**Background**

Rehabilitation clinics and home carers need to bring patients with weak legs from sitting to standing and then through a walking pattern. Doing it by hand takes two or three therapists. A specialist maker, selling through dealers, wants a robotic gait training frame: a mobile machine that raises a seated patient and then moves his legs through steps on the spot, with one helper present.

**Goals**

- Patients of 150 to 185 cm and up to 100 kg. Either leg may carry the whole weight.
- From sitting to standing in 15 to 25 s.
- 16 steps a minute, with the hip swinging through at least 30° and the knee bending at least 40°.
- 3.5 hours of use on a charge, from a 24 V supply on board. The drives' rated draw is 480 W.
- One helper can free the patient without power and without tools.
- What is belted round the trunk comes off for washing. The rest is wiped with disinfectant daily.

**Constraints**

- With its wheels trailing, it passes a doorway 900 mm wide and 2,000 mm high in the clear.
- Mass 102 kg without the patient.
- Fingers can't reach the mechanism that drives the legs (ISO 13857).
- Indoor use, 10 to 35 °C, on level floors.
- 200 machines a year.
- Dealers sell it at about €9,000, which leaves €3,500 for parts and labour.
- The maker builds steel frames for rehabilitation equipment. He has €8,000 for tooling across the whole product, and one upholsterer.

# The design

## What the patient asks of the machine

Three cases set the sizes: 1,000 N on the seat as it starts to rise, 1,000 N on one footplate at any point of a step, and 500 N leaning on a forearm rest. The doorway sets the width. Columns centred 366 mm either side of the middle leave 424 mm between the hip boxes for the patient.

## Raising him, then walking him

| Choice | Option | At the brief's limits | Result |
|---|---|---|---|
| Raising | Overhead hoist | A tall patient's head is at 1,850 + 87 = 1,937 mm; the doorway leaves 63 mm for the mast | out |
| Raising | Seat on a vertical column | The pad stays flat, 316 mm long, where the thighs must swing | out |
| Raising | Seat on a swinging arm | The pad turns upright behind him; needs 5.2 kN | taken |
| Legs | Motors at hip and knee | At the longest leg, with the knee bent 45° and the thigh 20° forward, 1,000 N acts about 200 mm behind the knee: 200 N m, on four motors | out |
| Legs | One crank a leg, with two rods | About 50 N m by estimate, on two motors | taken |

Price and mass decide the leg drive. Two more gear motors, at about 6 kg each, would hang on moving legs and take cables across the hips.

## The seat lift

The arm is 30 × 30 × 4 tube in S355. With the seat slid fully out, the load is 378 mm behind the pivot: 378 N m. The actuator's line passes 73 mm from the pivot, so it pushes with 378 / 0.073 = 5.2 kN, against a rating of 6 kN. The bottom is the worst place. The arm's upright leg then bends with 378,000 / 3,100 = 122 MPa.

Weight and actuator together pull the pivot back and 18° down with 5.4 kN. The beam slopes at 19°, so it is almost purely in tension.

Two front rails, 108 mm apart, share the seat's 722 N m, partly by twisting and partly as a pair of opposite forces. A single 32 × 32 × 3 rail would twist by 1.3° and let the seat sink by 16 mm.

For stepping, the seat backs off from 90° to 80° to clear the trailing thighs. It slides 75 mm along the arm, up to a stop pin. There the swinging cuffs pass its lower edge by about 7 + 25 = 32 mm, by estimate; 100 mm of slide would leave only the 7, and a finger needs 25 (ISO 13854).

## One crank for hip and knee

The crank's throw is 29 mm, and the hip rod meets the thigh 94 mm from the hip. The swing is 2 × asin(29/94) = 36°. A return crank at another phase drives the knee rod, and the knee bends through 45°.

The worm gear motor gives 70 N m, 105 N m for moments, against the estimated 50 N m. Its worm locks itself, so it is also the brake. At 105 N m the 5 mm weld round the 25 mm crankshaft spigot shears with 105,000 / (2π × 12.5² × 5) = 21 MPa. The crank's tail runs in a bush in the inner plate, so the gearbox isn't its only support.

The hip turns on two 6205 bearings, 70 mm between centres. The foot stands 100 mm inboard of the inner one, so weight alone loads that bearing with 2.4 kN. With the rods' forces I estimate 6 kN, against a static rating of 7.8 kN. The knee turns in two plain bushes on a 16 mm pin in 42CrMo4.

## Closing the box round a swinging leg

The leg needs an opening in the box floor. A stainless shutter, pushed by the thigh, closes it ahead of the leg, and a vane on the thigh closes it behind. The rod's slit is 8 mm wide. The rods' big ends stay 133 − 50 − 29 − 32 = 22 mm from the floor's underside; a slot of 8 mm needs 20.

## Fitting different patients

The footplate sits 387 to 513 mm below the knee, in steps of 18 mm. The shin cuffs slide 100 mm along the shank, and the forearm rests rise 75 mm in steps of 15 mm. The thigh is fixed at 400 mm: a telescope there would also need a knee rod that changes length with it.

## Making 200 a year with little tooling

Moulded covers or a forged crank would spend the tooling money on one piece, so shapes stay with cuts, bends and turned steps.

| Pieces | Material | Process, and what it asks |
|---|---|---|
| Base, columns, rails, shanks, console | S235 tube | Sawn or bent; few sections, holes drilled in jigs |
| Thighs, rear legs, seat arm | S355 tube | Sawn or bent; hub seats milled in the thighs |
| Drive plates, crank webs, inner knee cheeks | S355 plate | Laser-cut; fits drilled and reamed |
| Rods, hip walls | S235 plate | Laser-cut; holes bored or drilled |
| Crank journals, hip axles | C45 | Turned |
| Seat and knee pins | 42CrMo4 | Turned |
| Covers, ducts, box wraps, footplates, trays | S235 sheet | Laser-cut, folded where needed; no closed corners |
| Shutter and its tracks | 304 sheet; acetal | Laser-cut; grooves milled |
| Seat and arm pads | Plywood, foam, leathercloth | Routed, cut, covered by hand |
| Cuffs, foot straps | Leathercloth, coated webbing | Cut and sewn |
| Belts, trunk pads | Fabric | Cut and sewn |

Bought: gear motors, seat actuator, castors, bearings, bushes, battery, touch screen, stop button, handset, buckles, air bladders.

## Leads and hoses

The motor and encoder leads climb a sheet duct on each column to the console. The seat's lead follows the lower rail and a slotted strip. No lead crosses a hip or knee. The plugs for motors, sensors, seat and handset don't fit each other's sockets. The stop button drops two relays in series, so one welded contact can't keep the drives alive. Each hip air pad has its own 7 mm hose and hand bulb.

## Assembly and service

1. Build each drive on the bench with crank, rods, thigh and shank, and screw it into its side frame.
2. Fit foot and cuff, then close the hip box.
3. Join the sides by cross bar and rails.
4. Bolt on the seat lift, then the console.
5. Fit battery, leads, covers, rests and belts.

The outer covers unscrew to reach the battery and gearboxes.

## Check against the brief

- **100 kg:** seat lift met with the weight over the pad's middle, 5.2 of 6 kN at its worst place. Sitting 50 mm further back takes it to 428 / 73 = 5.9 kN, and the seat and arm's own weight comes on top, so the actuator must push further from the pivot, and that is to be tested. Leg drive to be tested.
- **150 to 185 cm:** missed at both ends. At 150 cm the thigh is about 0.245 × 1,500 = 368 mm, so the fixed 400 puts the knee joint 32 mm too low. Hip to footplate goes from 787 to 913 mm; at 185 cm the hip is about 0.53 × 1,850 = 980 mm up, so the joints won't line up. Thigh and knee rod must shorten and lengthen together, and the hip axes and the seat rise by 980 − 913 = 67 mm so the toes clear the floor and the cuffs the seat. The forearm rests ride up with the hip boxes and are too high already: at their lowest the pads lie 221 mm above the hip axes, a short patient's elbows about (0.63 − 0.53) × 1,500 = 150 mm. Their stands and posts must be shorter.
- **Rise in 15 to 25 s:** met, 99.5 mm at 5 mm/s = 20 s. More leverage takes a longer stroke, which may reach 5 × 25 = 125 mm.
- **16 steps a minute:** met, 10 rpm gives 20.
- **Hip 30°, knee 40°:** met, 36° and 45°.
- **480 W at 24 V:** met for the drives, 2 × 10 A. Seat and legs never run together.
- **3.5 hours:** to be tested. 480 Wh less a quarter in reserve allows 360 / 3.5 = 103 W on average.
- **Release without power or tools:** to be tested with the patient's weight on. A lever under each hip box frees the leg, and a collar on the actuator lowers the seat.
- **Washing and wiping:** belt met, with four cam buckles. Wiping met: foot straps, shin cuffs and seat lining are of leathercloth and coated webbing. The foam behind the hip air pads is closed-cell, and covers the hook tape that holds it. Plain fabric would have to come off for washing, and the cuffs leave their steel shells only by four screws each. A cam buckle closes each foot strap, because hook tape can't be wiped clean.
- **Doorway:** met, 805 mm wide with the handset, and 1,362 mm high with the rests raised, or at most 1,429 mm once the hip axes rise.
- **102 kg:** missed. I estimate 115 kg. A weight list must find 13 kg, and what the guards and longer legs add, in tubes as well as plates and covers; whether they can spare it is to be checked.
- **ISO 13857:** met at the crank, missed at the knee rod, which runs uncovered below the hip box. A cover must enclose it from box to knee, with no gap that opens as the thigh swings; its room beside the leg is to be worked out.
- **€3,500 and €8,000 of tooling:** not costed. One motor a leg, stock tube, folded sheet and a built-up crank serve them; a priced parts list and work times must show whether that is enough.
- **One upholsterer:** not shown. His hours on pads, cuffs and belts must be added up for 200 machines a year.
- **10 to 35 °C, level floors:** not shown. The ratings of battery and drives must be compared with it, and tipping worked out: with the seat fully out, the weight can bear 363 − 269 = 94 mm behind the rear wheels.

Weak spots, of which I accept only the first:

- The foot travels only about 435 mm by estimate, because the hip stops short of the seat.
- At the longest leg the toe can come within 1,000 − 400 − √(516² + 216²) = 41 mm of the floor with no guard, so the helper must keep his feet out of the base. A guard round the feet must see to that, its rear gate stopping the leg motors when open; its place round the swinging feet is to be worked out.

Not yet in the model that follows, and holding up its release: leg length, lower forearm rests, the actuator's longer leverage, rod cover, foot guard, weight.

design.py (build123d, millimetres) builds the pieces and their assembly, and ends with product, the parts list, where each made piece names the folder of its shop programs. Its other words: bodies: what moves as one, the first standing still; joins: how the copies of a body hold; joints: a tree, each at 0 in the pose drawn; stops: copies that meet at the end of a range; loops: pins that close a linkage; springs: their two ends; cables: drawn only; order: each copy with the way it comes from, and how far; show: about six seconds of the product at work; carries: the load of its use; yearly: how many are made in a year; spec: the ratings, loads, sizes and flows of such a product; drives: what moves each axis; tools: tool points with their payload. Part 1 of 5:

FILE: design.py
"""Robotic gait training frame: a seat lifts the patient upright, and two crank-driven orthoses walk the legs."""

import functools
from math import acos, atan, atan2, cos, degrees, dist, hypot, radians, sin, tan

from build123d import *


# x runs to the patient's right and y forward to the console. The columns' rear faces are y = 0.
# Sizes are given for the right side. A section is (wide, high, wall), a turned piece a list of (diameter, length).
# A bent piece is a list of straight lengths and (angle, centre-line radius).
TUBE = (45, 25, 2)  # base, columns, braces, shanks, console
TUBE_W, TUBE_H, TUBE_WALL = TUBE
CORNER = 3  # outside corner radius of the tubes
BREAK = 0.5  # lead-in chamfer of turned pieces
CLEAR = {3: 3.4, 4: 4.5, 5: 5.5, 6: 6.6, 8: 9, 10: 11, 12: 13.5}
TAP_DRILL = {4: 3.3, 5: 4.2, 6: 5, 8: 6.8, 10: 8.5, 12: 10.2}
PITCH = {3: 0.5, 4: 0.7, 5: 0.8, 6: 1, 8: 1.25, 10: 1.5, 12: 1.75}
SUNK = {8: 18, 12: 27}  # for ISO 10642 heads
BORE_GAP = 0.2  # round a welded spigot
PRESS = 0.03  # on a spigot or sleeve that is pressed into a reamed hole
RIVET_NUT_HOLE, RIVET_NUT_HEAD = 6, 0.5  # M4, reduced head

# Base
SIDE_X = 366
SIDE_IN, SIDE_OUT = SIDE_X - TUBE_W / 2, SIDE_X + TUBE_W / 2
BASE_TOP = 138
BASE_Z = BASE_TOP - TUBE_H / 2
BASE_REAR, BASE_FRONT, CROSS_Y = -25, 616, 555
INNER_TUBE = (40, 20, 3)  # rear legs, spigots and inner shanks
SPIGOT_L, SPIGOT_SCREWS = 70, (20, 55)  # the cross bar is screwed to its spigots from below
POST_SLEEVE = [(14, TUBE_H)]  # keeps a bolt from crushing its tube
LEG_END, LEG_LENGTH = -329, 430
LEG_Z = BASE_TOP - TUBE_WALL - INNER_TUBE[1] / 2
LEG_SCREWS = [(x, BASE_REAR + 11) for x in (-10, 10)]
LEG_PAD = (32, 30, 0.8)  # filed to take up the play under the inner end
CASTOR_Y, FRONT_CASTOR_Y, CASTOR_H, CASTOR_TRAIL = -297, 590, BASE_TOP - TUBE_H, 28
CASTOR_W, CASTOR_STEM, CASTOR_HOOD = 44, (12, 15), (-50, 46, -10.2, -25)  # the hood's rear, nose, top and underside
WHEEL_D, WHEEL_W, WHEEL_FACE, WHEEL_CAP = 75, 32, 64, 27
LEG_NUT, FRONT_NUT, LEG_INSERT = [(20, INNER_TUBE[1])], [(20, TUBE_H - TUBE_WALL)], [(10, 12)]

# Columns
COLUMN_D, COLUMN_TOP, CAP_T, CAP_R, CAP_LEG = 225, 1044, 2, 10, 10
COLUMN_POSTS, COLUMN_POST_L = (TUBE_H / 2, COLUMN_D - TUBE_H / 2), COLUMN_TOP - CAP_R - CAP_LEG - BASE_TOP
TIE_HOLES, TIE_HOLE_D, CLIP_OFF = (560, 620), 7, 6
COVER_T, COVER_X, COVER_ROWS = 1, SIDE_OUT + RIVET_NUT_HEAD, (156, 446, 742, 1012)
COVER_SCREWS = [(y, z) for y in COLUMN_POSTS for z in COVER_ROWS]
INNER_COVER_T = 0.8
INNER_COVER_X = SIDE_IN - RIVET_NUT_HEAD - INNER_COVER_T
INNER_COVER_SCREWS = COVER_SCREWS[:3] + COVER_SCREWS[-1:]
# The leads climb in a duct of two pieces, whose flared mouth opens toward the console
DUCT_REAR, DUCT_FRONT, DUCT_FLARE, DUCT_DEEP, DUCT_R = 168, 230, 28, 28, 5
LOWER_DUCT, UPPER_DUCT, DUCT_ROWS = (132, 697), (702, 865), (156, 650, 742, 825)
DUCT_SCREWS = [(COLUMN_POSTS[1], z) for z in DUCT_ROWS]
DUCT_SPACER, DUCT_GROMMET, DUCT_HOLE = (10, 2), (INNER_COVER_X - 10, 520), 10
COVER_GROMMET, GROMMET_HOLE = (185, 790), 24
BRACE_Y, BRACE_TOP, BRACE_R, BRACE_WEB_T = 330, 300, 40, 1.5
BRACE = [BRACE_TOP - BASE_TOP - TUBE_H / 2 - BRACE_R, (90, BRACE_R), BRACE_Y - COLUMN_D - BRACE_R]
ROUND_TUBE, ROUND_WALL = 22, 2
LOOP_X, LOOP_LOW, LOOP_HIGH, LOOP_OUT, LOOP_R = 373, 885, 1010, 62, 33
LOOP = [LOOP_OUT - LOOP_R, (90, LOOP_R), LOOP_HIGH - LOOP_LOW - 2 * LOOP_R, (90, LOOP_R), LOOP_OUT - LOOP_R]
BAY_X, BAY_T, BAY_H, BAY_W = SIDE_IN - RIVET_NUT_HEAD, 1.5, 350, COLUMN_D - 2 * TUBE_H  # between the right column's covers
BAY_GROMMET = (23, 30)
BATTERY, BATTERY_POCKET, XT60, PLUG_NOSE = (42, 170, 348), (24, 34), (8, 16, 22), 7
CUSHION = (5, 120, 200)  # the cover squeezes it by a fifth

# Front rails
RAIL = (32, 32, 3)
RAIL_Z, RAIL_FRONT, RAIL_R = (532, 640), 375, 50
RAIL_Y = RAIL_FRONT - RAIL[0] / 2
FOOT_PLATE = (40, 66, 6)
RAIL_BOLT_OFF = 31
RAIL_BOLTS = (RAIL_Z[0] - RAIL_BOLT_OFF, RAIL_Z[1] + RAIL_BOLT_OFF)
RAIL_LEG = RAIL_Y - RAIL_R - COLUMN_D - FOOT_PLATE[2]
RAIL_PATH = [RAIL_LEG, (90, RAIL_R), 2 * (SIDE_X - RAIL_R), (90, RAIL_R), RAIL_LEG]
BEAM_BOLTS = [(x, z) for x in (-29, 29) for z in (-7.5, 7.5)]
RAIL_SLEEVE = [(10, RAIL[0])]
RAIL_TIES = (-135, -300)
STRIP, STRIP_AT = (2, 40, 360), 30  # it carries the seat's lead up to the console, and stands so many degrees into the rails' left bend
STRIP_SLOT, STRIP_PITCH, STRIP_CLIPS = (5, 11), 18, [(-12, 54), (-12, 250)]

# Hip box, measured from the hip axis
LEG_X, HIP_Y, HIP_Z, THIGH = 265, 5, 1000, 400
BOX_X, BOX_REAR, BOX_FRONT, BOX_LOW, BOX_TOP, BOX_R = 212, -79, 200, -133, 44, 12
WRAP_T, SIDE_T, WALL_T = 2.5, 3, 8
WALL_X = SIDE_IN - WALL_T
WRAP_W = WALL_X - BOX_X - SIDE_T
WRAP_LIP = 11
WRAP_BEND = (90, BOX_R - WRAP_T / 2)
WRAP = [BOX_TOP - BOX_LOW - BOX_R, WRAP_BEND, BOX_FRONT - BOX_REAR - 2 * BOX_R, WRAP_BEND, BOX_TOP - BOX_LOW - 2 * BOX_R, WRAP_BEND, WRAP_LIP]
BOX_BOSS = [(2 * (BOX_R - WRAP_T), 10)]
BOX_SCREWS = [(BOX_REAR + BOX_R, BOX_LOW + BOX_R), (BOX_REAR + BOX_R, BOX_TOP - BOX_R), (BOX_FRONT - BOX_R, BOX_LOW + BOX_R), (BOX_FRONT - BOX_R, 5)]
FLOOR_REAR = BOX_REAR + BOX_R + WRAP_LIP
# The crank is shut in. A steel shutter, which the thigh pushes to and fro, closes the leg's slot ahead of the thigh, and a vane on the thigh closes the box behind it.
# No opening under the crank is over 8 wide or within 20 of it (ISO 13857), and the slot's rear end stays 25 clear of all that moves (ISO 13854)
SLOT_IN, SLOT_OUT, SLOT_REAR_AT = LEG_X - 26, LEG_X + 26, 40  # the rear end lies so many degrees into the wrap's bend
ROD_SLOT, ROD_SLOT_FRONT = 8, 190
FLOOR_SEAM, FLOOR_OUT = 93, WALL_X - 1.5
TRACK_W, TRACK_T, TRACK_REAR, TRACK_GROOVE = 22, 6, -54, (6, 2.5)  # the groove's depth and width
TRACK_RIVET_X, TRACK_RIVETS, RIVET_HOLE = 13, (-47, 55, 85), 4.2
SHUTTER_W, SHUTTER_T = SLOT_OUT - SLOT_IN + 2 * TRACK_GROOVE[0] - 0.8, 2
SHUTTER_REAR, SHUTTER_FRONT, SHUTTER_NOTCH, SHUTTER_SLIT, SHUTTER_TRAVEL = -23, 122, 30, 50, [-25, 61]
NIB_W, NIB_IN, NIB_GROOVE, NIB_GROOVE_Z = 4, 2, (5.2, 3), (-126, -144)  # the shutter's nib runs in a groove in the thigh's outer side
VANE_W, VANE_T, VANE_TOP, VANE_LOW = 96, 2, -38, -122
WINDOW_GAP, WINDOW_FRONT = 3, 130  # the wall's opening for the gearbox

# Leg drive: one crank swings the thigh by a short rod, and its return crank bends the knee by a long one
CRANK = (112, -50)
THROW, CRANK_AT, RETURN_AT = 29, 149, 180
THIGH_PIN, KNEE_LUG = (34, -88), (50, 15)
HIP_RANGE, KNEE_RANGE = [-11, 25.5], [-0.5, 45.5]
PLATE_X, PLATE_T = 316, 8
DRIVE_PLATE = [(-55, 36), (-55, 14), (-70, 6), (-70, -22), (-55, -37), (-55, BOX_LOW + WRAP_T), (82, BOX_LOW + WRAP_T), (92, -112), (122, -112), (132, -128), (166, -128), (166, 36)]
PILLARS = [(-42, 22), (-42, -111), (150, 22), (150, -115)]
PILLAR = [(14, WALL_T - BREAK), (20, WALL_X - PLATE_X - PLATE_T)]
# The inner plate, on two ties, carries the crank's tail and the hip axle's inner end
INNER_X, INNER_T = BOX_X + SIDE_T, 10
INNER_PLATE = [(-72, 3), (-72, -33), (30, -33), (98, -74), (136, -74), (136, -30), (96, 37), (62, 37), (0, 25)]
PLATE_TIES, TIE_THREAD = [(-56, -8), (80, 22)], (10, 20)  # size, depth
PLATE_TIE = [(16, INNER_T - BREAK), (25, PLATE_X - INNER_X - INNER_T)]
SIDE_SCREWS, SIDE_HOLE, SIDE_WASHER = [(0, 0), (100, 0)], 11, (8.4, 24, 2)  # the wide holes take up the box's tolerance
AXLE_WASHER = (8.4, 21, 4)
# A size 50 worm gearbox, 135 x 144 x 70 over its pilot: the worm stands 50 behind the output, and a helical stage leads to it from the motor
GEARBOX_W, GEARBOX_R, GEARBOX_PILOT, GEARBOX_PCD, GEARBOX_SCREW = 63, 56, (60, 7), 85, 8
WORM_OFF, WORM_CASE, OUTPUT_L = 50, 58, 58
MOTOR_W, MOTOR_L, MOTOR_X, MOTOR_TOP = 80, 90, 13, -88
GLAND_AT, GLAND_L, CONDUIT, CONDUIT_CLIP_Z = (-19, -27), 22, (13, 9, 140), -18  # the conduit's outside, bore and length
FREEWHEEL_AT, FREEWHEEL_SHAFT, FREEWHEEL_L, FREEWHEEL_TURN = (6, 0, -72), (8, 22), 42, 45  # the gear motor's lever, under the box
SHAFT_THREAD, AXLE_THREAD = (6, 14), (8, 18)  # size, depth
SHAFT_D, OUTPUT_D, KEY_W, KEY_H, KEY_L, KEY_DEEP, KEY_AT = 25, 35, 8, 7, 32, 4, 46
# From the gearbox inward: web, hip rod's journal, return crank, knee rod's post, tail web, tail pin.
# With 1000 N on one footplate the rods carry 6.2 and 4.3 kN. That is 165 N m at most across a journal's face, and its M12 screw keeps it shut to 270.
WEB_X, WEB_T, WEB_HUB, CRANK_EYE, RETURN_T, CRANK_SCREW = 302, 12, 23, 26, 15, 12
WELD_GROOVE = 36  # round the spigot of shaft and tail pin: a weld 5 deep, which the peak torque shears with 21 MPa
CRANKSHAFT = [(SHAFT_D + PRESS, WEB_T - BREAK), (30, PLATE_X + PLATE_T - WEB_X - WEB_T), (SHAFT_D - 0.02, OUTPUT_L - 1)]
JOURNAL, JOURNAL_BORE = [(44.96, 14)], CLEAR[CRANK_SCREW]
DOWEL_D, DOWEL_SLIP, DOWEL_OFF, DOWEL_AT = 6, 6.03, 17.5, 25
CRANK_DOWEL_L, TAIL_DOWEL_L = 40, 55
RETURN_X = WEB_X - JOURNAL[0][1] - RETURN_T
HIP_ROD_X, HIP_ROD_T = 289, 10
KNEE_ROD_X, KNEE_ROD_T = 244, 8
BIG_EYE, HIP_EYE, SMALL_EYE, ROD_NECK = 32, 17, 14, 50
ROD_WAIST, WAIST_T = (40, 130), 6  # the knee rod is milled thinner where it passes the floor
ROD_HOLES, ROD_HOLE = [(33, -9), (33, 9)], 6  # they hold it on the mill, and stay inside the box
ROD_SLOT_X = KNEE_ROD_X + WAIST_T / 2
ROD_POST = [(JOURNAL[0][0], 11.5), (50, 18)]
POST_X = RETURN_X - sum(length for _, length in ROD_POST)
TAIL_X = POST_X - WEB_T
TAIL_PIN = [(19.96, 11), (30, 4.5), CRANKSHAFT[0]]
PIN_D, PIN_END = 14.96, [(7.7, 2.5), (10, 12.5)]  # each small end runs on a solid pin that ends in a shoulder, a relief and an M10 thread
PIN_WASHER = (10.5, 25, 4)  # DIN 7349: it spans the relief, and the thread centres it
ROD_BUSH, PIVOT_BUSH, KNEE_BUSH = (15, 17, 9, 23), (12, 14, 9, 20), (16, 18, 17, 24)  # bore, outside, length, flange
HIP_ROD_BUSH = TAIL_BUSH = (20, 23, 11.5, 30)
BIG_BUSH = (45, 50, 10, 58)
# The thigh's pin stands in a lug ahead of its tube: 1000 N on the footplate bends it with 100 MPa
THIGH_TUBE = (TUBE_W, TUBE_H, 4)
THIGH_LUG_X, THIGH_LUG_T = 266, 15
THIGH_LUG = [(TUBE_H / 2, -118), (THIGH_PIN[0] + 19, THIGH_PIN[1] - 13), (THIGH_PIN[0] + 19, THIGH_PIN[1] + 11), (TUBE_H / 2, -42)]
THIGH_BOSS = [(HIP_ROD_BUSH[0] + PRESS, THIGH_LUG_T + 4), (28, HIP_ROD_X - 1.5 - THIGH_LUG_X - THIGH_LUG_T), (TAIL_PIN[0][0], HIP_ROD_T + 2), *PIN_END]
BEARING, BEARING_RING = (25, 52, 15), 33.6  # 6205-2RS, 7.8 kN static: 1000 N on the footplate puts 6 kN on the inner one
BEARING_SEAT, BEARING_JOURNAL = BEARING[1] - 0.02, BEARING[0] - 0.01  # N7 in the turning hub; g6 on the axle, whose end screw clamps the inner rings
HUB_X, HIP_HUB, HUB_BORE, AXLE_COLLAR = 228, [(64, 85)], 46, 32
AXLE = [(15.98, PLATE_T - BREAK), (AXLE_COLLAR, PLATE_X - HUB_X - HIP_HUB[0][1]), (BEARING_JOURNAL, HUB_X + HIP_HUB[0][1] - INNER_X - BREAK)]
AXLE_SPACER_T = HUB_X - INNER_X - INNER_T
BEARING_SPACER = [(AXLE_COLLAR, 20), (HUB_BORE - 1, HIP_HUB[0][1] - 2 * BEARING[2] - 40), (AXLE_COLLAR, 20)]  # its collar keeps it in line until the axle is in


def polar(radius, angle, about=(0, 0)):
    return (about[0] + radius * cos(radians(angle)), about[1] + radius * sin(radians(angle)))


def bearing_of(a, b):
    return degrees(atan2(b[1] - a[1], b[0] - a[0]))


HIP_PIN, KNEE_PIN = polar(THROW, CRANK_AT, CRANK), polar(THROW, RETURN_AT, CRANK)
LUG_PIN = (KNEE_LUG[0], KNEE_LUG[1] - THIGH)
HIP_ROD, KNEE_ROD, RETURN_ARM = dist(HIP_PIN, THIGH_PIN), dist(KNEE_PIN, LUG_PIN), dist(HIP_PIN, KNEE_PIN)
RETURN_WAY = bearing_of(HIP_PIN, KNEE_PIN)
GEARBOX_BOLTS = [polar(GEARBOX_PCD / 2, 45 + 90 * k) for k in range(4)]

# Knee and shank, measured from the knee axis
KNEE_HUB = [(30, 45.6)]  # 50 kg on the footplate presses the inner bush with 19 MPa at most
CHEEK_OFF, CHEEK_T, CHEEK_R, BARREL_Z = 24, 6, 17, -50
# The inner cheek is pressed on the shank's barrel and welded round it, and carries the knee's moment. The outer cheek is screwed on
BARREL, BARREL_BORE = [(KNEE_BUSH[0] + PRESS, CHEEK_T), (KNEE_HUB[0][0], 2 * CHEEK_OFF), (KNEE_BUSH[0] - 0.06, CHEEK_T - BREAK)], 10.2
BARREL_BEVEL = 5  # on the barrel's inner shoulder: the cheek's weld fills it
KNEE_PIVOT, PIVOT_THREAD, KNEE_CAP = [(KNEE_BUSH[0] - 0.04, 2 * (CHEEK_OFF + CHEEK_T)), (24, 6)], (8, 14), [(24, 5)]
INNER_CHEEK = [(-CHEEK_R, BARREL_Z - CHEEK_R), (22, BARREL_Z - CHEEK_R), (22, -14), (68, -4), (68, 38), (24, 38), (-CHEEK_R, 14)]
KNEE_STUD = [(18, CHEEK_T), (24, KNEE_ROD_X - 1 - LEG_X + CHEEK_OFF), (PIN_D, KNEE_ROD_T + 1.5), *PIN_END]
SHANK_TOP, SOLE, FOOT_TRAVEL, FOOT_STEP = -23, -480, [-36, 90], 18  # 387 to 513 from knee to footplate
SHANK_LOW = SOLE + FOOT_TRAVEL[1]
PIN_Z, PIN_HOLE, LANYARD_AT = -368, 6.2, (7, 35)
INNER_SHANK_L, SHANK_NOTCH = 226, (CORNER, 30)  # at the shortest setting the foot bar stands in the notch
FOOT_STOP_Z, FOOT_STOP = -310, 5  # a pin across the shank, in the inner shank's slots, keeps the foot in
CLAMP_Z, CUFF_TRAVEL, CLAMP_STUD, LEVER_L, LEVER_WING = -93, 100, (8, 45), 125, 36
# The lever draws a plate against the cuff's slide, on the shank's front. Its stud and the plate's pin run in the slide's slot
SLIDE_SEAT, SLIDE, CLAMP_PLATE, SLIDE_PIN_Z, SLIDE_PIN = (36, 4, 58), (44, 8, 12), (20, 8, 50), -30, (8, 20)  # wide, thick, and high or beyond the slot
SLIDE_Y = TUBE_H / 2 + SLIDE_SEAT[1]
BOSS_M6, BOSS_M8 = [(9, 1.8), (14, 8)], [(12, 1.8), (26, 8)]
CUFF_ARM = (8, SLIDE_Y + SLIDE[1], 102, 44)  # thick, rear, front, high
SIDE_SCREW_Y, CUFF_REACH, REACH_THREAD, REACH_SLOT = 68, [-10, 22], 8, 8.4
GUIDE_Y, GUIDE_PIN, GUIDE_SEAT = 44, (8, 12), 7.98  # it rides in the knob's slot, and keeps the cuff from tipping
CUFF_X, CUFF_Z, CUFF_R, CUFF_FLAT, CUFF_T, CUFF_H, LINER_T = 135, -83, 76, 24, 3, 125, 5
FLAP_R, CUFF_SPARE, SHELL_NOTCH = 22, 105, (20, 7)
SHELL_T, SHELL_H, SHELL_WRAP, SHELL_Z = 2, 90, 34, -85
CUFF_SCREW_AT, CUFF_SCREW_Z, CUFF_NUT = 22, (-53, CLAMP_Z), [(6.3, 5), (18, 1)]  # the lower screws pass through the straps
WEB_THICK, CUFF_STRAP_W, BAR_D, EYE_R = 2, 38, 4, 3  # webbing turns round a buckle's bar: sewn back on itself at a fixed end, gripped by the bar at an adjustable one
SHELL_R = CUFF_R + WEB_THICK
BRACKET_T, BRACKET_H, BRACKET_REAR, BRACKET_END = 6, 44, 36, 92
GUSSET, SHELL_LUG = (40, 36, 3), (22, 14, 3)
CUFF_ACROSS = [-14, 6]  # the whole of the bracket's slot, and all the room between the seat's pins and the knee
BRACKET_X = LEG_X - (SLIDE[0] + BRACKET_T) / 2
BRACKET_Y = SHELL_R + SHELL_T + BOSS_M6[1][1] + BRACKET_T / 2
CUFF_BAR, BELT_BAR = 22, 31  # from the middle of a buckle to its bars
BUCKLE_AT = 2 * degrees(atan(CUFF_BAR / (CUFF_R + WEB_THICK / 2 + EYE_R)))
FOOT_T, FOOT_W, HEEL, TOE = 3, 115, -84, 216
FOOT_WALL = (-34, 176, 34)  # rear, front, high
FOOT_BAR_T, FOOT_BAR_LOW, FOOT_BAR_HIGH, FOOT_BAR_TIP = 20, -14, 28, -8
FOOT_STRAP_W, STRAP_SEAM, STRAP_LAP, STRAP_PAD = 38, 12, 78, (74, 44, 5)
STRAP_PAD_AT, STRAP_CLASP, STRAP_CLASP_AT = 12, (20, 10, 44), -36  # the clasp grips the doubled strap beside its pad, toward the inner loop
RING_L, RING_W, RING_OFF, RING_TAB, RING_RIVETS = 56, 16, 2.1, (25, 14, 1.5), (10, 19)  # a wire loop lies along the wall's edge, on a riveted tab
STRAP_HALF, HEEL_STRAP_Z, TOE_STRAP_Y = (FOOT_W + RING_TAB[2]) / 2, 27, 132
HEEL_RING, TOE_RING = (FOOT_WALL[0] - RING_OFF, HEEL_STRAP_Z), (TOE_STRAP_Y, FOOT_WALL[2] + RING_OFF)

# Seat, measured from its pivot
PIVOT_Y, PIVOT_Z = 15, 515
BACK_PLATE = (80, 8, -8, 145)  # wide, thick, low, high
BEAM_FRONT = RAIL_FRONT - RAIL[0] - BACK_PLATE[1] - PIVOT_Y
BEAM_SLOPE, BEAM_START = 19, 24
STRUT_Z, STRUT_REAR = RAIL_Z[0] - PIVOT_Z, 62
FORK_CHEEK_T, ARM_LUG_T = 4, 5
SEAT_HUB, ARM_TOP, ARM_CAP_T = [(20, 29.6)], 14, 2
ARM, ARM_DROP, ARM_REACH, ARM_R = (30, 30, 4), 170, 394, 70
ARM_PATH = [ARM_TOP + ARM_DROP - ARM_R, (90, ARM_R), ARM_REACH - ARM_R]
ACTUATOR_PIN, ARM_PIN, ACTUATOR_EYE, STROKE = (297, -33), (33, -69), 10, 100
SEAT_LIFT, SEAT_SWING, ACTUATOR_SWING = STROKE - 0.5, 90, [-8, 1]
ACTUATOR_L, ACTUATOR_WAY = dist(ACTUATOR_PIN, ARM_PIN), bearing_of(ACTUATOR_PIN, ARM_PIN)
SEAT_WALK = 80  # for stepping the seat backs off to this angle, where it is 77 from the middle of the trailing thigh
WALK_LIFT = round(dist(ACTUATOR_PIN, polar(hypot(*ARM_PIN), bearing_of((0, 0), ARM_PIN) - SEAT_WALK)) - ACTUATOR_L, 1)
FORK_HALF = RAIL[0] / 2 + FORK_CHEEK_T
SEAT_PIN_HEAD, SEAT_PIN_L, SEAT_PIN_THREAD, SEAT_PIN_WASHER = (18, 4), 2 * FORK_HALF + 0.7, (6, 13), (6.4, 18, 1.6)  # low and smooth at both ends: the shins pass them
SEAT_SLEEVE, SEAT_SLEEVE_L, SEAT_KNOB_Y, SEAT_TRAVEL = (35, 35, 2), 123, -315, [-60, 15]
SEAT_SLOT, SEAT_SLOT_FRONT, SEAT_STUD = 8.5, -215, 8
SEAT_STOP = (6, 28)  # a pin across the arm stops the knob's stud where the raised seat still clears the swinging cuffs by a finger's 25 (ISO 13854)
SEAT_STOP_Y = SEAT_KNOB_Y + SEAT_TRAVEL[1] + (SEAT_STUD + SEAT_STOP[0]) / 2
SEAT_SLEEVE_Z = -ARM_DROP - 0.5
SEAT_PLATE, SEAT_Y = (115, 235, 4), -318
SEAT_SCREWS = [(x, y) for x in (-45, 45) for y in (-98, 98)]
SEAT_L, SEAT_REAR_W, SEAT_FRONT_W, SEAT_R = 316, 250, 180, 38
SEAT_BOARD_T, FOAM_T, SEAT_EDGE, SKIN = 12, 20, 10, 1  # a soft topper, as thick as the edge is round, lies on the firm foam
SEAT_FOAM_T = FOAM_T + SEAT_EDGE
SEAT_BOARD_Z = SEAT_SLEEVE_Z + SEAT_SLEEVE[1] / 2 + SEAT_PLATE[2]

# Forearm rests, measured from the middle of the stand on the box top
REST_X, REST_Y, REST_TRAVEL = 270, 38, 75
FLANGE, POST_Y = (80, 204, 4), 76
STAND_SCREWS = [(x, y) for x in (-28, 28) for y in (-86, 86)]
STAND, STAND_L = (30, 30, 2), 130
POST, POST_L, POST_PASS = (25, 25, 2), 164, 36  # the posts slide in the stands, and reach down into the hip box
POST_STOP, POST_STOP_Z = 6, 104  # a bolt through the rear post's slots keeps the rest in
# A spring in the tie pushes a bolt into one of the front post's holes, and the knob draws it back
TIE_TUBE, TIE_Z, POST_STEP = (12, 1.5), 82, 15
STAND_HOLE, POST_HOLE = 8.2, 9  # the stand guides the bolt; the post's holes leave room for its coat and its side play
REST_BOLT, BOLT_TAIL, BOLT_THROW, BOLT_KNOB, KNOB_SCREW = (8, 84), -16, 6, [(7, 3), (18, 10)], 4
BOLT_SPRING = (8, 0.9, 22, 58, POST_Y - STAND[1] / 2 + BOLT_TAIL)  # outside, wire, coils, free and fitted length
TRAY_Z, TRAY_T, TRAY_W, TRAY_L = 138, 3, 80, 298
TRAY_LIP, LIP_END, LIP_DEEP = 22, 10, (-120, 60)  # the lips are deepest between the posts
TAB_T, TAB_H, TAB_SLOT, TAB_ROOT, TAB_BAR, TAB_BAR_W = 6, 64, 5, 8, 31, 9  # measured from the middle of its stand
CLASP, CLASP_AT = (30, 10, 58), 46  # one at each end of the belts, so that they come off to be washed
BELT_Z, BELT_W = 76, 50
PAD_L, PAD_W, PAD_R, PAD_X, PAD_Y, PAD_BOARD_T, PAD_EDGE = 332, 104, 14, 9, 42, 9, 6
PAD_SCREWS = [(x, y) for x in (-24, 24) for y in (-139, 139)]
GRIP_Y, GRIP_L, GRIP_D, GRIP_HOLE = -6, 66, 32, ROUND_TUBE + 1
PAD_T = PAD_BOARD_T + FOAM_T + PAD_EDGE + SKIN
TRUNK_W, TRUNK_H, TRUNK_T, TRUNK_GAP, TRUNK_HEM = 320, 220, 5, 38, 7
LOOP_AT, BELT_LOOP_W, LOOP_BRIDGE, BELT_BUCKLE_X = 92, 46, 66, -22

# Hip air pads
AIR_L, AIR_H, AIR_PINCH, AIR_TILT, AIR_Y, AIR_Z = 248, 156, 9, 11, 55, 961  # filled, it draws in at the middle of each side
AIR_FRONT = ((0, 0, 14, 10), (11, 3, 12, 22), (23, 11, 9, 45), (34, 27, 6, 64), (40, 44, 5, 78), (42, 60, 4, 88))  # height, inset, fullness, slope
AIR_BACK = ((0, 0, 14, 15), (6, 3, 12, 38), (11, 12, 9, 70), (14, 30, 7, 86))
PIPING, BLADDER_GAP, BLADDER_T = 3, 0.5, 1
BACKING, BACKING_Z = (230, 120, 8), 971
WEDGE_L, WEDGE_H, WEDGE_THIN, WEDGE_Z = 200, 80, 2, 965
HOSE_D, HOSE_BORE, HOSE_UP, HOSE_IN = 7, 4, 12, 24
HOSE_AT, HOSE = -35, [74, (AIR_TILT, 300), 71]  # the right one leaves its pad's lower edge
LEFT_HOSE_AT, LEFT_HOSE_SLANT = -16, 22  # the left one leaves the front end, and is clamped to a bracket
LEFT_HOSE = [31, (90, 16, AIR_TILT - LEFT_HOSE_SLANT), 50, (LEFT_HOSE_SLANT, 130, 90), 141]  # its bulb hangs just clear of the swinging cuff
HOSE_BRACKET, HOSE_BRACKET_Z, HOSE_BRACKET_SCREWS = (119, 245, 56, 4), 914, [(232, -15), (232, 15)]  # inner and outer end, high, thick
HOSE_CLAMP, HOSE_SPACER, HOSE_CLAMP_SCREWS = (123, 144, 172, 52, 2), (5.3, 9, 6), [(133, -15), (133, 15)]  # inner end, step, outer end, high, thick

# Console, measured along its slope from the mitre of the arms
CONSOLE_Z, CONSOLE_TILT, CONSOLE_FRONT, CONSOLE_R = 945, 15, 200, 60
MITRE = (90 - CONSOLE_TILT) / 2
CONSOLE_ARM_LOW, CONSOLE_BOLTS, ELBOW_L = 823, (851, 907), 45
ARM_SLEEVE = [(14, TUBE_W)]
CONSOLE_LEG = CONSOLE_FRONT - TUBE_H / 2 - CONSOLE_R - ELBOW_L
CONSOLE_BOW = [CONSOLE_LEG, (90, CONSOLE_R), 2 * (SIDE_X - CONSOLE_R), (90, CONSOLE_R), CONSOLE_LEG]
TOP_T, UNDER_T, PANEL_REAR, PANEL_INSET = 2, 1.5, 16, 3
CONSOLE_TOP, CONSOLE_UNDER = TUBE_W / 2 + TOP_T, -TUBE_W / 2 - RIVET_NUT_HEAD - UNDER_T
PANEL_SCREWS = [(s * x, y) for s in (1, -1) for x, y in ((SIDE_X, 62), (SIDE_X, 115), (290, CONSOLE_FRONT - TUBE_H / 2), (100, CONSOLE_FRONT - TUBE_H / 2))]
LEDGE = (2 * SIDE_X - TUBE_H - 1, 20, 2)  # inside the rear edge
LEDGE_SCREWS = [(x, PANEL_REAR + TOP_T + LEDGE[1] / 2) for x in (-290, -100, 100, 290)]
HANDLE_AT, HANDLE_START = (SIDE_X - TUBE_H / 2 - ROUND_TUBE / 2, 38), -15
HANDLE = [42, (58, 33), 90, (90, 33, 90), 109]
SCREEN, SCREEN_BODY, SCREEN_Y = (200, 122, 6), (172, 104, 13), 106
SCREEN_SCREWS = [(x, SCREEN_Y + y) for x in (-93, 93) for y in (-52, 52)]
STOP_AT, SWITCH_AT = (-225, 120), (225, 60)
# No plug fits a socket of another circuit: GX20 with 4 pins for the motors; GX16 with 6 for the sensors, 5 for the seat and 3 for the handset
MOTOR_SOCKETS, SENSOR_SOCKETS, SEAT_SOCKET, HANDSET_SOCKET = [(286, 86), (-278, 98)], [(286, 130), (-278, 142)], (-278, 54), (225, 140)
PLUG_L, MOTOR_PLUG_L, POWER_PLUG_L, ELBOW_PLUG = 40, 48, 58, (26, 28)
POWER_AT, CHARGE_AT = (172, 110), (-152, 98)
BOARD, BOARD_Y, STANDOFF_L = (240, 110, 1.6), 100, 8
STANDOFF_HOLE = 4.2
BEEPER_AT = (-106, -19)  # under the board, over a rose of holes in the panel
BEEPER_HOLES = [BEEPER_AT, *(polar(5, a, BEEPER_AT) for a in range(0, 360, 60))]
BOARD_HOLES = [(x, y) for x in (-90, -46, 46, 90) for y in (-50, 50)]
TERMINALS = {  # place on the board, and the way that its wires leave
    "left motor": (-62, 48, 90), "seat": (-22, 48, 90), "right motor": (26, 48, 90), "screen": (-25, -45, 270),
    "battery": (103, 36, 0), "right sensors": (110, -12, 0), "handset": (110, -30, 0), "switch": (110, -42, 0),
    "stop": (-110, 38, 180), "left sensors": (-110, 18, 180), "charger": (-110, -2, 180), "seat position": (-110, -36, 180),
}
HANDSET, HANDSET_AT, LEAD_Y = (18, 135, 36), (162, 980), 46  # it lies on its side, on the right column
HOLDER, HOLDER_T, HOLDER_Y = (23, 86, 18), 1.5, -14
COIL_D, COIL_L, LEAD_L, LEAD_D, LEAD_CLIP_Z = 17, 330, 280, 4, 355

UP = (Align.CENTER, Align.CENTER, Align.MIN)
DOWN = (Align.CENTER, Align.CENTER, Align.MAX)


# Features that many pieces share
def box_section(size):
    wide, high, wall = size
    with BuildSketch() as section:
        RectangleRounded(wide, high, CORNER)
        if wall < CORNER:
            RectangleRounded(wide - 2 * wall, high - 2 * wall, CORNER - wall, mode=Mode.SUBTRACT)
        else:
            Rectangle(wide - 2 * wall, high - 2 * wall, mode=Mode.SUBTRACT)
    return section.sketch


def ring_section(d, bore=0):
    with BuildSketch() as section:
        Circle(d / 2)
        if bore:
            Circle(bore / 2, mode=Mode.SUBTRACT)
    return section.sketch


def outline(points, radius):
    """A polygon with rounded corners; radius is one for all, or one for each corner."""
    radii = radius if isinstance(radius, (list, tuple)) else [radius] * len(points)
    with BuildSketch() as shape:
        with BuildLine():
            Polyline(*points, close=True)
        make_face()
        for point, r in zip(points, radii):
            if r:
                fillet(shape.vertices().sort_by_distance((*point, 0))[0], r)
    return shape.sketch if shape.face().normal_at().Z > 0 else Sketch([-shape.face()])


def link(length, first, second):
    """Two eyes on the x axis, and the tangents between them."""
    turn = degrees(acos((first - second) / length))
    a, b = polar(first, turn), polar(second, turn, (length, 0))
    with BuildSketch() as shape:
        with BuildLine():
            ThreePointArc(a, (-first, 0), (a[0], -a[1]))
            Line((a[0], -a[1]), (b[0], -b[1]))
            ThreePointArc((b[0], -b[1]), (length + second, 0), b)
            Line(b, a)
        make_face()
    return shape.sketch


def course(start, heading, toward, moves):
    """The centre line of a bent piece; a bend's third number first turns the stock about itself."""
    at, ahead, side, edges = Vector(start), Vector(heading), Vector(toward), []
    for move in moves:
        if isinstance(move, tuple):
            angle, radius, *turn = move
            side = side.rotate(Axis((0, 0, 0), ahead), sum(turn))
            centre, pin = at + side * radius, Axis((0, 0, 0), ahead.cross(side))
            half, end = (centre - side.rotate(pin, a) * radius for a in (angle / 2, angle))
            edges.append(Edge.make_three_point_arc(at, half, end))
            at, ahead, side = end, ahead.rotate(pin, angle), side.rotate(pin, angle)
        else:
            edges.append(Edge.make_line(at, at + ahead * move))
            at += ahead * move
    return Wire(edges)


def bend_along(section, start, heading, toward, moves):
    sweep(Plane(start, x_dir=toward, z_dir=heading) * section, course(start, heading, toward, moves))


def band(start, heading, moves, thick):
    """The edge of a folded or rolled strip; positive angles turn left."""
    at, sides = start, ([], [])
    for move in moves:
        if isinstance(move, tuple):
            angle, radius = move
            hand = 1 if angle > 0 else -1
            centre = polar(radius, heading + 90 * hand, at)
            for edges, off in zip(sides, (thick / 2, -thick / 2)):
                edges.append(Edge.make_three_point_arc(*(polar(radius - hand * off, heading - 90 * hand + angle * f, centre) for f in (0, 0.5, 1))))
            heading += angle
            at = polar(radius, heading - 90 * hand, centre)
        else:
            end = polar(move, heading, at)
            for edges, off in zip(sides, (thick / 2, -thick / 2)):
                edges.append(Edge.make_line(polar(off, heading + 90, at), polar(off, heading + 90, end)))
            at = end
    ends = [Edge.make_line(sides[0][k] @ t, sides[1][k] @ t) for k, t in ((0, 0), (-1, 1))]
    face = Face(Wire([*sides[0], *sides[1], *ends]))
    return face if face.normal_at().Z > 0 else -face


def eye(radius, tail, hand=1):
    """Webbing that turns round a bar and comes back to lie on itself."""
    reach, rise = 3 * radius + WEB_THICK, WEB_THICK + 0.1
    slant = (reach ** 2 + rise ** 2 - 4 * radius ** 2) ** 0.5
    over = degrees(atan2(2 * radius, slant) - atan2(rise, reach))
    return [(hand * (180 + over), radius), slant, (-hand * over, radius), tail]


def holes(plane, points, d, length=200):
    """Holes square to a plane that reach half their length to each side of it."""
    with Locations(*[plane * Pos(*p) for p in points]):
        Cylinder(d / 2, length, mode=Mode.SUBTRACT)


def slot(plane, a, b, wide, length=200):
    with BuildSketch(mode=Mode.PRIVATE) as shape:
        with Locations(((a[0] + b[0]) / 2, (a[1] + b[1]) / 2)):
            SlotCenterToCenter(dist(a, b), wide, rotation=bearing_of(a, b))
    extrude(plane * shape.sketch, length / 2, both=True, mode=Mode.SUBTRACT)


def spin(points, mode=Mode.ADD):
    """Revolves (radius, z) points about z."""
    revolve(Plane.XZ * outline(points, 0), Axis.Z, mode=mode)


def stepped(steps, bevel=BREAK):
    """The (radius, z) profile of a turned piece, with a lead-in on each outside corner, and a bevel on each shoulder that faces z = 0."""
    points, z = [], 0
    sizes = [0, *(d for d, _ in steps), 0]
    for before, (d, length), after in zip(sizes, steps, sizes[2:]):
        edge = bevel if before else BREAK
        points += [(d / 2 - edge, z), (d / 2, z + edge)] if d > before else [(d / 2, z)]
        z += length
        points += [(d / 2, z - BREAK), (d / 2 - BREAK, z)] if d > after else [(d / 2, z)]
    return points


def long(steps):
    return sum(length for _, length in steps)


def turn(steps, bore=0, bevel=BREAK):
    """A turned piece from z = 0 up, bored or tapped right through."""
    end = long(steps)
    inside = [(bore / 2 + BREAK, end), (bore / 2, end - BREAK), (bore / 2, BREAK), (bore / 2 + BREAK, 0)] if bore else [(0, end), (0, 0)]
    spin(stepped(steps, bevel) + inside)


def drilled_depth(thread, deep):
    return deep + 4 * PITCH[thread]


def blind_thread(thread, deep, z, way):
    r, bottom = TAP_DRILL[thread] / 2, drilled_depth(thread, deep)
    points = [(0, 0), (thread / 2 + BREAK, 0), (thread / 2, BREAK), (thread / 2, deep), (r, deep), (r, bottom), (0, bottom + r / tan(radians(59)))]
    spin([(radius, z + way * depth) for radius, depth in points], Mode.SUBTRACT)


def across(shape, thick, mode=Mode.ADD):
    """A plate that stands across x, centred on it, from its outline in y and z."""
    extrude(Plane.YZ * shape, thick / 2, both=True, mode=mode)


def handed(left):
    if left:
        mirror(about=Plane.YZ, mode=Mode.REPLACE)


# Base and columns
def make_base_tube():
    with BuildPart() as tube:
        extrude(Plane.XZ.offset(-BASE_FRONT) * box_section(TUBE), BASE_FRONT - BASE_REAR)
        holes(Plane.XY.offset(TUBE_H / 2), LEG_SCREWS, CLEAR[5], 10)
        holes(Plane.XY.offset(-TUBE_H / 2), [(0, FRONT_CASTOR_Y)], FRONT_NUT[0][0] + 0.5, 10)
    return tube.part


def column_post(rows):
    extrude(box_section(TUBE), COLUMN_POST_L)
    holes(Plane.YZ, [(0, z - BASE_TOP) for z in sorted(set(rows))], RIVET_NUT_HOLE)


def make_rear_post():
    with BuildPart() as post:
        column_post(COVER_ROWS)
    return post.part


def make_front_post():
    with BuildPart() as post:
        column_post(COVER_ROWS + DUCT_ROWS)
        holes(Plane.XZ.offset(TUBE_H / 2), [(0, z - BASE_TOP) for z in TIE_HOLES], TIE_HOLE_D, 10)
        holes(Plane.XZ, [(0, z - BASE_TOP) for z in RAIL_BOLTS + CONSOLE_BOLTS], POST_SLEEVE[0][0])
    return post.part


def make_column_cap():
    bend = (-90, CAP_R - CAP_T / 2)
    with BuildPart() as cap:
        across(band((CAP_T / 2, 0), 90, [CAP_LEG, bend, COLUMN_D - 2 * CAP_R, bend, CAP_LEG], CAP_T), TUBE_W)
    return cap.part


def make_post_sleeve():
    with BuildPart() as sleeve:
        turn(POST_SLEEVE, CLEAR[8])
    return sleeve.part


def make_brace():
    with BuildPart() as brace:
        bend_along(box_section((TUBE_H, TUBE_W, TUBE_WALL)), (0, 0, 0), (0, 0, 1), (0, -1, 0), BRACE)
    return brace.part


def make_brace_web():
    """It closes the opening under the brace."""
    wide, high = BRACE_Y - TUBE_H / 2 - COLUMN_D, BRACE_TOP - TUBE_H - BASE_TOP
    with BuildPart() as web:
        across(outline([(0, 0), (wide, 0), (wide, high), (0, high)], [4, 4, BRACE_R - TUBE_H / 2, 4]), BRACE_WEB_T)
    return web.part


def make_loop_handle():
    with BuildPart() as handle:
        bend_along(ring_section(ROUND_TUBE, ROUND_TUBE - 2 * ROUND_WALL), (0, 0, 0), (0, -1, 0), (0, 0, 1), LOOP)
    return handle.part


def make_column_cover():
    low, high, r = CASTOR_H + 1, COLUMN_TOP - 1, CAP_R - 1
    with BuildPart() as cover:
        across(outline([(1, low), (COLUMN_D - 1, low), (COLUMN_D - 1, high), (1, high)], [2, 2, r, r]), COVER_T)
        holes(Plane.YZ, COVER_SCREWS, 5)
    return cover.part


def make_inner_cover():
    """It is notched for the motor, and is the back of the duct."""
    low, (seam, high), top = LOWER_DUCT[0], UPPER_DUCT, COLUMN_TOP - 1
    middle, half, under = HIP_Y + CRANK[0] - WORM_OFF, MOTOR_W / 2 + 2, HIP_Z + CRANK[1] + MOTOR_TOP - MOTOR_L - 2
    box = HIP_Y + BOX_FRONT + 2
    corners = [(1, low), (DUCT_FRONT, low), (DUCT_FRONT, seam), (DUCT_FRONT + DUCT_FLARE, high), (COLUMN_D - 1, high), (COLUMN_D - 1, top), (box, top), (box, high),
               (middle + half, high), (middle + half, under), (middle - half, under), (middle - half, high), (1, high)]
    with BuildPart() as cover:
        across(outline(corners, [2, 1, 0, 1, 2, CAP_R - 1, *[2] * 7]), INNER_COVER_T)
        holes(Plane.YZ, INNER_COVER_SCREWS + DUCT_SCREWS, 5)
        holes(Plane.YZ, [COVER_GROMMET], GROMMET_HOLE)
    return cover.part


def duct(heights, flare):
    """A channel with its face on x = 0."""
    low, high = heights
    for wall, mode in ((0, Mode.ADD), (INNER_COVER_T, Mode.SUBTRACT)):
        rear, front = DUCT_REAR + wall, DUCT_FRONT - wall * hypot(1, flare / (high - low))
        block = extrude(Plane.YZ.offset(wall) * outline([(rear, low), (front, low), (front + flare, high), (rear, high)], 0), DUCT_DEEP - wall, mode=Mode.PRIVATE)
        add(block.fillet(DUCT_R - wall, block.edges().group_by(Axis.X)[0].sort_by(SortBy.LENGTH)[-2:]), mode=mode)
    holes(Plane.YZ, [(y, z) for y, z in DUCT_SCREWS if low < z < high], 5, 10)


def make_lower_duct(left=False):
    x, z = DUCT_GROMMET[0] - INNER_COVER_X + DUCT_DEEP, DUCT_GROMMET[1]
    with BuildPart() as channel:
        duct(LOWER_DUCT, 0)
        holes(Plane.XZ.offset(-DUCT_REAR), [(x, z)], DUCT_HOLE, 10)
        slot(Plane.XZ.offset(-DUCT_REAR), (x, z), (DUCT_DEEP, z), 6.5, 10)  # the motor's lead slips in from the side
        handed(left)
    return channel.part


def make_upper_duct(left=False):
    with BuildPart() as channel:
        duct(UPPER_DUCT, DUCT_FLARE)
        handed(left)
    return channel.part


def make_duct_spacer():
    d, wall = DUCT_SPACER
    with BuildPart() as spacer:
        extrude(ring_section(d, d - 2 * wall), DUCT_DEEP - INNER_COVER_T)
    return spacer.part


def make_cross_bar():
    with BuildPart() as bar:
        across(box_section(TUBE), 2 * SIDE_IN)
        holes(Plane.XY.offset(-TUBE_H / 2), [(s * (SIDE_IN - x), 0) for s in (-1, 1) for x in SPIGOT_SCREWS], CLEAR[5] + 0.5, 10)
    return bar.part


def make_bar_spigot():
    with BuildPart() as spigot:
        extrude(Plane.YZ * box_section(INNER_TUBE), -SPIGOT_L)
        holes(Plane.XY.offset(-INNER_TUBE[1] / 2), [(-x, 0) for x in SPIGOT_SCREWS], LEG_INSERT[0][0], 10)
    return spigot.part


def make_front_nut():
    with BuildPart() as nut:
        turn(FRONT_NUT, CASTOR_STEM[0])
    return nut.part


def make_rear_leg():
    with BuildPart() as leg:
        extrude(Plane.XZ.offset(-LEG_LENGTH) * box_section(INNER_TUBE), LEG_LENGTH)
        holes(Plane.XY.offset(INNER_TUBE[1] / 2), [(x, y - LEG_END) for x, y in LEG_SCREWS], LEG_INSERT[0][0], 10)
        holes(Plane.XY.offset(-INNER_TUBE[1] / 2), [(0, CASTOR_Y - LEG_END)], LEG_NUT[0][0] + 0.5, 10)
    return leg.part


def make_leg_nut():
    with BuildPart() as nut:
        turn(LEG_NUT, CASTOR_STEM[0])
    return nut.part


def make_leg_pad():
    with BuildPart() as pad:
        with BuildSketch():
            RectangleRounded(*LEG_PAD[:2], 3)
        extrude(amount=LEG_PAD[2])
    return pad.part


def make_leg_insert():
    with BuildPart() as insert:
        turn(LEG_INSERT, 5)
    return insert.part


def make_battery_lid():
    with BuildPart() as lid:
        with BuildSketch():
            with Locations((SIDE_X - BAY_X, 0)):
                RectangleRounded(TUBE_W - 2 * CORNER, BAY_W, 2)
        extrude(amount=BAY_T)
        holes(Plane.XY, [BAY_GROMMET], 12)
        slot(Plane.XY, BAY_GROMMET, (2 * TUBE_W, BAY_GROMMET[1]), 7.5)  # the lead slips in from the side
    return lid.part


def make_battery_cushion():
    with BuildPart() as cushion:
        Box(*CUSHION, align=(Align.MIN, Align.CENTER, Align.CENTER))
    return cushion.part

# Front rails and seat beam
def make_rail():
    with BuildPart() as rail:
        bend_along(box_section(RAIL), (SIDE_X, 0, 0), (0, 1, 0), (-1, 0, 0), RAIL_PATH)
        holes(Plane.XZ.offset(-RAIL_LEG - RAIL_R), BEAM_BOLTS, RAIL_SLEEVE[0][0], 50)
        holes(Plane(on_rail_bend() * Rot(0, 90, 0)), [(0, 0)], RIVET_NUT_HOLE, 10)
    return rail.part


def on_rail_bend():
    """Where the lead strip meets a rail, with x pointing out."""
    return Pos(RAIL_R - SIDE_X, RAIL_LEG, 0) * Rot(0, 0, 180 - STRIP_AT) * Pos(RAIL_R + RAIL[0] / 2, 0, 0)


def make_lead_strip():
    """Its origin is on the lower rail. The slots take cable ties."""
    thick, wide, high = STRIP
    low, upper = -RAIL[1] / 2, RAIL_Z[1] - RAIL_Z[0]
    with BuildPart() as strip:
        with BuildSketch(Plane.YZ):
            with Locations((0, low + high / 2)):
                RectangleRounded(wide, high, 5)
            with Locations(*[(0, z) for z in range(RAIL[1], high - RAIL[1], STRIP_PITCH) if abs(z - upper) > STRIP_PITCH]):
                SlotOverall(*STRIP_SLOT[::-1], rotation=90, mode=Mode.SUBTRACT)
        extrude(amount=thick)
        holes(Plane.YZ, [(0, 0), (0, upper)], 5)
        holes(Plane.YZ, STRIP_CLIPS, TIE_HOLE_D)
    return strip.part


def make_rail_sleeve():
    with BuildPart() as sleeve:
        turn(RAIL_SLEEVE, CLEAR[6])
    return sleeve.part


def make_rail_foot():
    wide, high, thick = FOOT_PLATE
    with BuildPart() as foot:
        with BuildSketch(Plane.XZ):
            with Locations((0, high / 2 - wide / 2 - 1)):
                RectangleRounded(wide, high, 5)
        extrude(amount=-thick)
        holes(Plane.XZ, [(0, RAIL_BOLT_OFF)], CLEAR[8])
    return foot.part


def make_rail_post():
    with BuildPart() as post:
        extrude(box_section(RAIL), RAIL_Z[1] - RAIL_Z[0] - RAIL[1])
    return post.part


def make_beam_plate():
    wide, thick, low, high = BACK_PLATE
    with BuildPart() as plate:
        with BuildSketch(Plane.XZ):
            with Locations((0, (low + high) / 2)):
                RectangleRounded(wide, high - low, 6)
        extrude(amount=-thick)
        holes(Plane.XZ, [(x, z + rail - PIVOT_Z) for rail in RAIL_Z for x, z in BEAM_BOLTS], CLEAR[6])
    return plate.part


def make_seat_beam():
    """Lies along its own y, from the pivot."""
    end = BEAM_FRONT / cos(radians(BEAM_SLOPE))
    with BuildPart() as beam:
        extrude(Plane.XZ.offset(-BEAM_START) * box_section(RAIL), -end)
        split(bisect_by=Plane((0, end, 0), z_dir=(0, *polar(1, -BEAM_SLOPE))), keep=Keep.BOTTOM)
    return beam.part


def scarf(z):
    """Where the beam's underside passes a height of the strut."""
    return (z + STRUT_Z + RAIL[1] / 2 / cos(radians(BEAM_SLOPE))) / tan(radians(BEAM_SLOPE))


def make_beam_strut():
    with BuildPart() as strut:
        extrude(Plane.XZ.offset(-BEAM_FRONT) * box_section(RAIL), BEAM_FRONT - STRUT_REAR)
        split(bisect_by=Plane((0, scarf(0), 0), z_dir=(0, *polar(1, 90 + BEAM_SLOPE))), keep=Keep.BOTTOM)
    return strut.part


def make_pivot_cheek():
    with BuildPart() as cheek:
        across(link(68, 19, 10), FORK_CHEEK_T)
        holes(Plane.YZ, [(0, 0)], PIVOT_BUSH[0])
    return cheek.part


def make_actuator_lug():
    top = STRUT_Z - ACTUATOR_PIN[1]
    with BuildPart() as lug:
        across(outline([(-14, -14), (14, -14), (14, top), (-26, top)], [12, 12, 4, 4]), FORK_CHEEK_T)
        holes(Plane.YZ, [(0, 0)], ACTUATOR_EYE)
    return lug.part


# Seat
def make_seat_arm():
    with BuildPart() as arm:
        bend_along(box_section(ARM), (0, 0, ARM_TOP), (0, 0, -1), (0, -1, 0), ARM_PATH)
        holes(Plane.YZ, [(0, 0)], SEAT_HUB[0][0])
        holes(Plane.YZ, [(SEAT_STOP_Y, -ARM_DROP)], SEAT_STOP[0])
        slot(Plane.XY.offset(-ARM_DROP - ARM[1] / 2), (0, SEAT_KNOB_Y + SEAT_TRAVEL[0] + 0.25), (0, SEAT_SLOT_FRONT), SEAT_SLOT, 12)
    return arm.part


def make_arm_cap():
    with BuildPart() as cap:
        with BuildSketch():
            RectangleRounded(*ARM[:2], CORNER)
        extrude(amount=ARM_CAP_T)
    return cap.part


def make_seat_hub():
    with BuildPart() as hub:
        turn(SEAT_HUB, PIVOT_BUSH[1])
    return hub.part


def seat_pin_steps(d):
    return [(d - 0.04, SEAT_PIN_L), SEAT_PIN_HEAD]


def make_seat_pin(d):
    with BuildPart() as pin:
        turn(seat_pin_steps(d))
        blind_thread(*SEAT_PIN_THREAD, 0, 1)
    return pin.part


def make_arm_lug():
    root = -ARM_PIN[0] - 4
    with BuildPart() as lug:
        across(outline([(root, -20), (14, -13), (14, 13), (root, 20)], [4, 12, 12, 4]), ARM_LUG_T)
        holes(Plane.YZ, [(0, 0)], ACTUATOR_EYE)
    return lug.part


def make_seat_sleeve():
    """Its origin is at the knob."""
    with BuildPart() as sleeve:
        extrude(Plane.XZ.offset(ARM_REACH + 2 + SEAT_KNOB_Y) * box_section(SEAT_SLEEVE), -SEAT_SLEEVE_L)
        holes(Plane.XY.offset(-SEAT_SLEEVE[1] / 2), [(0, 0)], BOSS_M8[0][0] + BORE_GAP, 10)
    return sleeve.part


def make_knob_boss():
    with BuildPart() as boss:
        turn(BOSS_M8, 8)
    return boss.part


def make_clamp_boss():
    with BuildPart() as boss:
        turn(BOSS_M6, 6)
    return boss.part


def make_seat_plate():
    with BuildPart() as plate:
        with BuildSketch():
            RectangleRounded(*SEAT_PLATE[:2], 10)
        extrude(amount=SEAT_PLATE[2])
        holes(Plane.XY, SEAT_SCREWS, CLEAR[6])
    return plate.part


def seat_outline(grow):
    rear, front, half = SEAT_REAR_W / 2 + grow, SEAT_FRONT_W / 2 + grow, SEAT_L / 2 + grow
    return outline([(-rear, -half), (rear, -half), (front, half), (-front, half)], SEAT_R + grow)


@functools.cache
def seat_cushion(grow, low):
    with BuildPart() as cushion:
        extrude(Plane.XY.offset(low) * seat_outline(grow), SEAT_FOAM_T + grow - low)
        fillet(cushion.edges().group_by(Axis.Z)[-1], SEAT_EDGE + grow)
    return cushion.part


def make_seat_board():
    with BuildPart() as board:
        extrude(seat_outline(0), SEAT_BOARD_T)
        holes(Plane.XY, SEAT_SCREWS, 8)
    return board.part


def make_seat_foam():
    with BuildPart() as foam:
        extrude(seat_outline(0), FOAM_T)
    return foam.part


def make_seat_topper():
    with BuildPart() as topper:
        extrude(seat_outline(-SEAT_EDGE), SEAT_EDGE)
    return topper.part


def make_seat_cover():
    with BuildPart() as cover:
        add(seat_cushion(SKIN, -SEAT_BOARD_T))
        add(seat_cushion(0, -SEAT_BOARD_T - 1), mode=Mode.SUBTRACT)  # its hem under the board is left off
    return cover.part


def make_seat_lining():
    """Seamed to the cover's hem, it hides the board round the plate."""
    with BuildPart() as lining:
        with BuildSketch():
            add(seat_outline(SKIN))
            RectangleRounded(SEAT_PLATE[0] + 0.6, SEAT_PLATE[1] + 0.6, 10, mode=Mode.SUBTRACT)
        extrude(amount=SKIN)
    return lining.part


# Hip boxes
def box_outline():
    return outline([(BOX_REAR, BOX_LOW), (BOX_FRONT, BOX_LOW), (BOX_FRONT, BOX_TOP), (BOX_REAR, BOX_TOP)], [BOX_R, 0, BOX_R, BOX_R])


def make_hip_wall():
    (y, z), r = CRANK, GEARBOX_R + WINDOW_GAP
    rear, low = y - WORM_OFF - WORM_CASE / 2 - WINDOW_GAP, BOX_LOW - 20
    window = [(rear, low), (WINDOW_FRONT, low), (WINDOW_FRONT, z - r), (y + r, z - r / 2), (y + r, z + r), (rear, z + r)]
    with BuildPart() as wall:
        across(box_outline(), WALL_T)
        across(outline(window, [0, 0, 5, 30, r - 9, 12]), 2 * WALL_T, Mode.SUBTRACT)
        holes(Plane.YZ, BOX_SCREWS, CLEAR[5])
        holes(Plane.YZ, PILLARS, PILLAR[0][0] + BORE_GAP)
    return wall.part


def make_pillar():
    with BuildPart() as pillar:
        turn(PILLAR, 8)
    return pillar.part


def make_outer_floor():
    """Welded under the drive plate, and notched for the gearbox."""
    rear, front, notch_x, notch_y = FLOOR_REAR + 1, FLOOR_SEAM - 0.5, PLATE_X + PLATE_T - 1, CRANK[0] - WORM_OFF - WORM_CASE / 2 - WINDOW_GAP
    corners = [(SLOT_OUT, rear), (FLOOR_OUT, rear), (FLOOR_OUT, notch_y), (notch_x, notch_y), (notch_x, front), (SLOT_OUT, front)]
    with BuildPart() as floor:
        extrude(outline(corners, 1), WRAP_T / 2, both=True)
        holes(Plane.XY, [(SLOT_OUT + TRACK_RIVET_X, y) for y in TRACK_RIVETS], RIVET_HOLE)
    return floor.part


def make_inner_floor():
    """It runs beside the leg's slot, and under the crank."""
    front, seam, lever_y = BOX_FRONT - WRAP_T, FLOOR_SEAM + 0.5, CRANK[0] + FREEWHEEL_AT[1]
    corners = [(INNER_X, FLOOR_REAR), (SLOT_IN, FLOOR_REAR), (SLOT_IN, seam), (FLOOR_OUT, seam), (FLOOR_OUT, front), (INNER_X, front)]
    with BuildPart() as floor:
        extrude(outline(corners, 0), WRAP_T / 2, both=True)
        slot(Plane.XY, (ROD_SLOT_X, FLOOR_SEAM), (ROD_SLOT_X, ROD_SLOT_FRONT - ROD_SLOT / 2), ROD_SLOT)
        slot(Plane.XY, (PLATE_X + PLATE_T + FREEWHEEL_AT[0], lever_y), (WALL_X, lever_y), FREEWHEEL_SHAFT[0] + 3)
        holes(Plane.XY, [(SLOT_IN - TRACK_RIVET_X, y) for y in TRACK_RIVETS], RIVET_HOLE)
    return floor.part


def make_shutter_track():
    """The slot's edge is x = 0."""
    deep, wide = TRACK_GROOVE
    with BuildPart() as track:
        with BuildSketch(Plane.XZ.offset(-FLOOR_SEAM)):
            Rectangle(TRACK_W, TRACK_T, align=(Align.MIN, Align.CENTER))
            Rectangle(2 * deep, wide, mode=Mode.SUBTRACT)
        extrude(amount=FLOOR_SEAM - TRACK_REAR)
        holes(Plane.XY, [(TRACK_RIVET_X, y) for y in TRACK_RIVETS], RIVET_HOLE)
    return track.part


def make_shutter():
    """The thigh stands in its notch, and the knee rod runs in its slit."""
    half, notch, side, slit_x = SHUTTER_W / 2, SHUTTER_NOTCH / 2, TUBE_W / 2 + 1, ROD_SLOT_X - LEG_X
    corners = [(-half, SHUTTER_REAR), (half, SHUTTER_REAR), (half, SHUTTER_FRONT), (-half, SHUTTER_FRONT), (-half, notch), (side, notch), (side, -notch), (-half, -notch)]
    with BuildPart() as shutter:
        extrude(outline(corners, 2), SHUTTER_T / 2, both=True)
        with Locations((TUBE_W / 2, 0)):
            Box(2 * NIB_IN, NIB_W, SHUTTER_T)
        slot(Plane.XY, (slit_x, SHUTTER_SLIT + ROD_SLOT / 2), (slit_x, SHUTTER_FRONT), ROD_SLOT)
    return shutter.part


def make_box_side():
    with BuildPart() as side:
        across(box_outline(), SIDE_T)
        holes(Plane.YZ, SIDE_SCREWS, SIDE_HOLE)
    return side.part
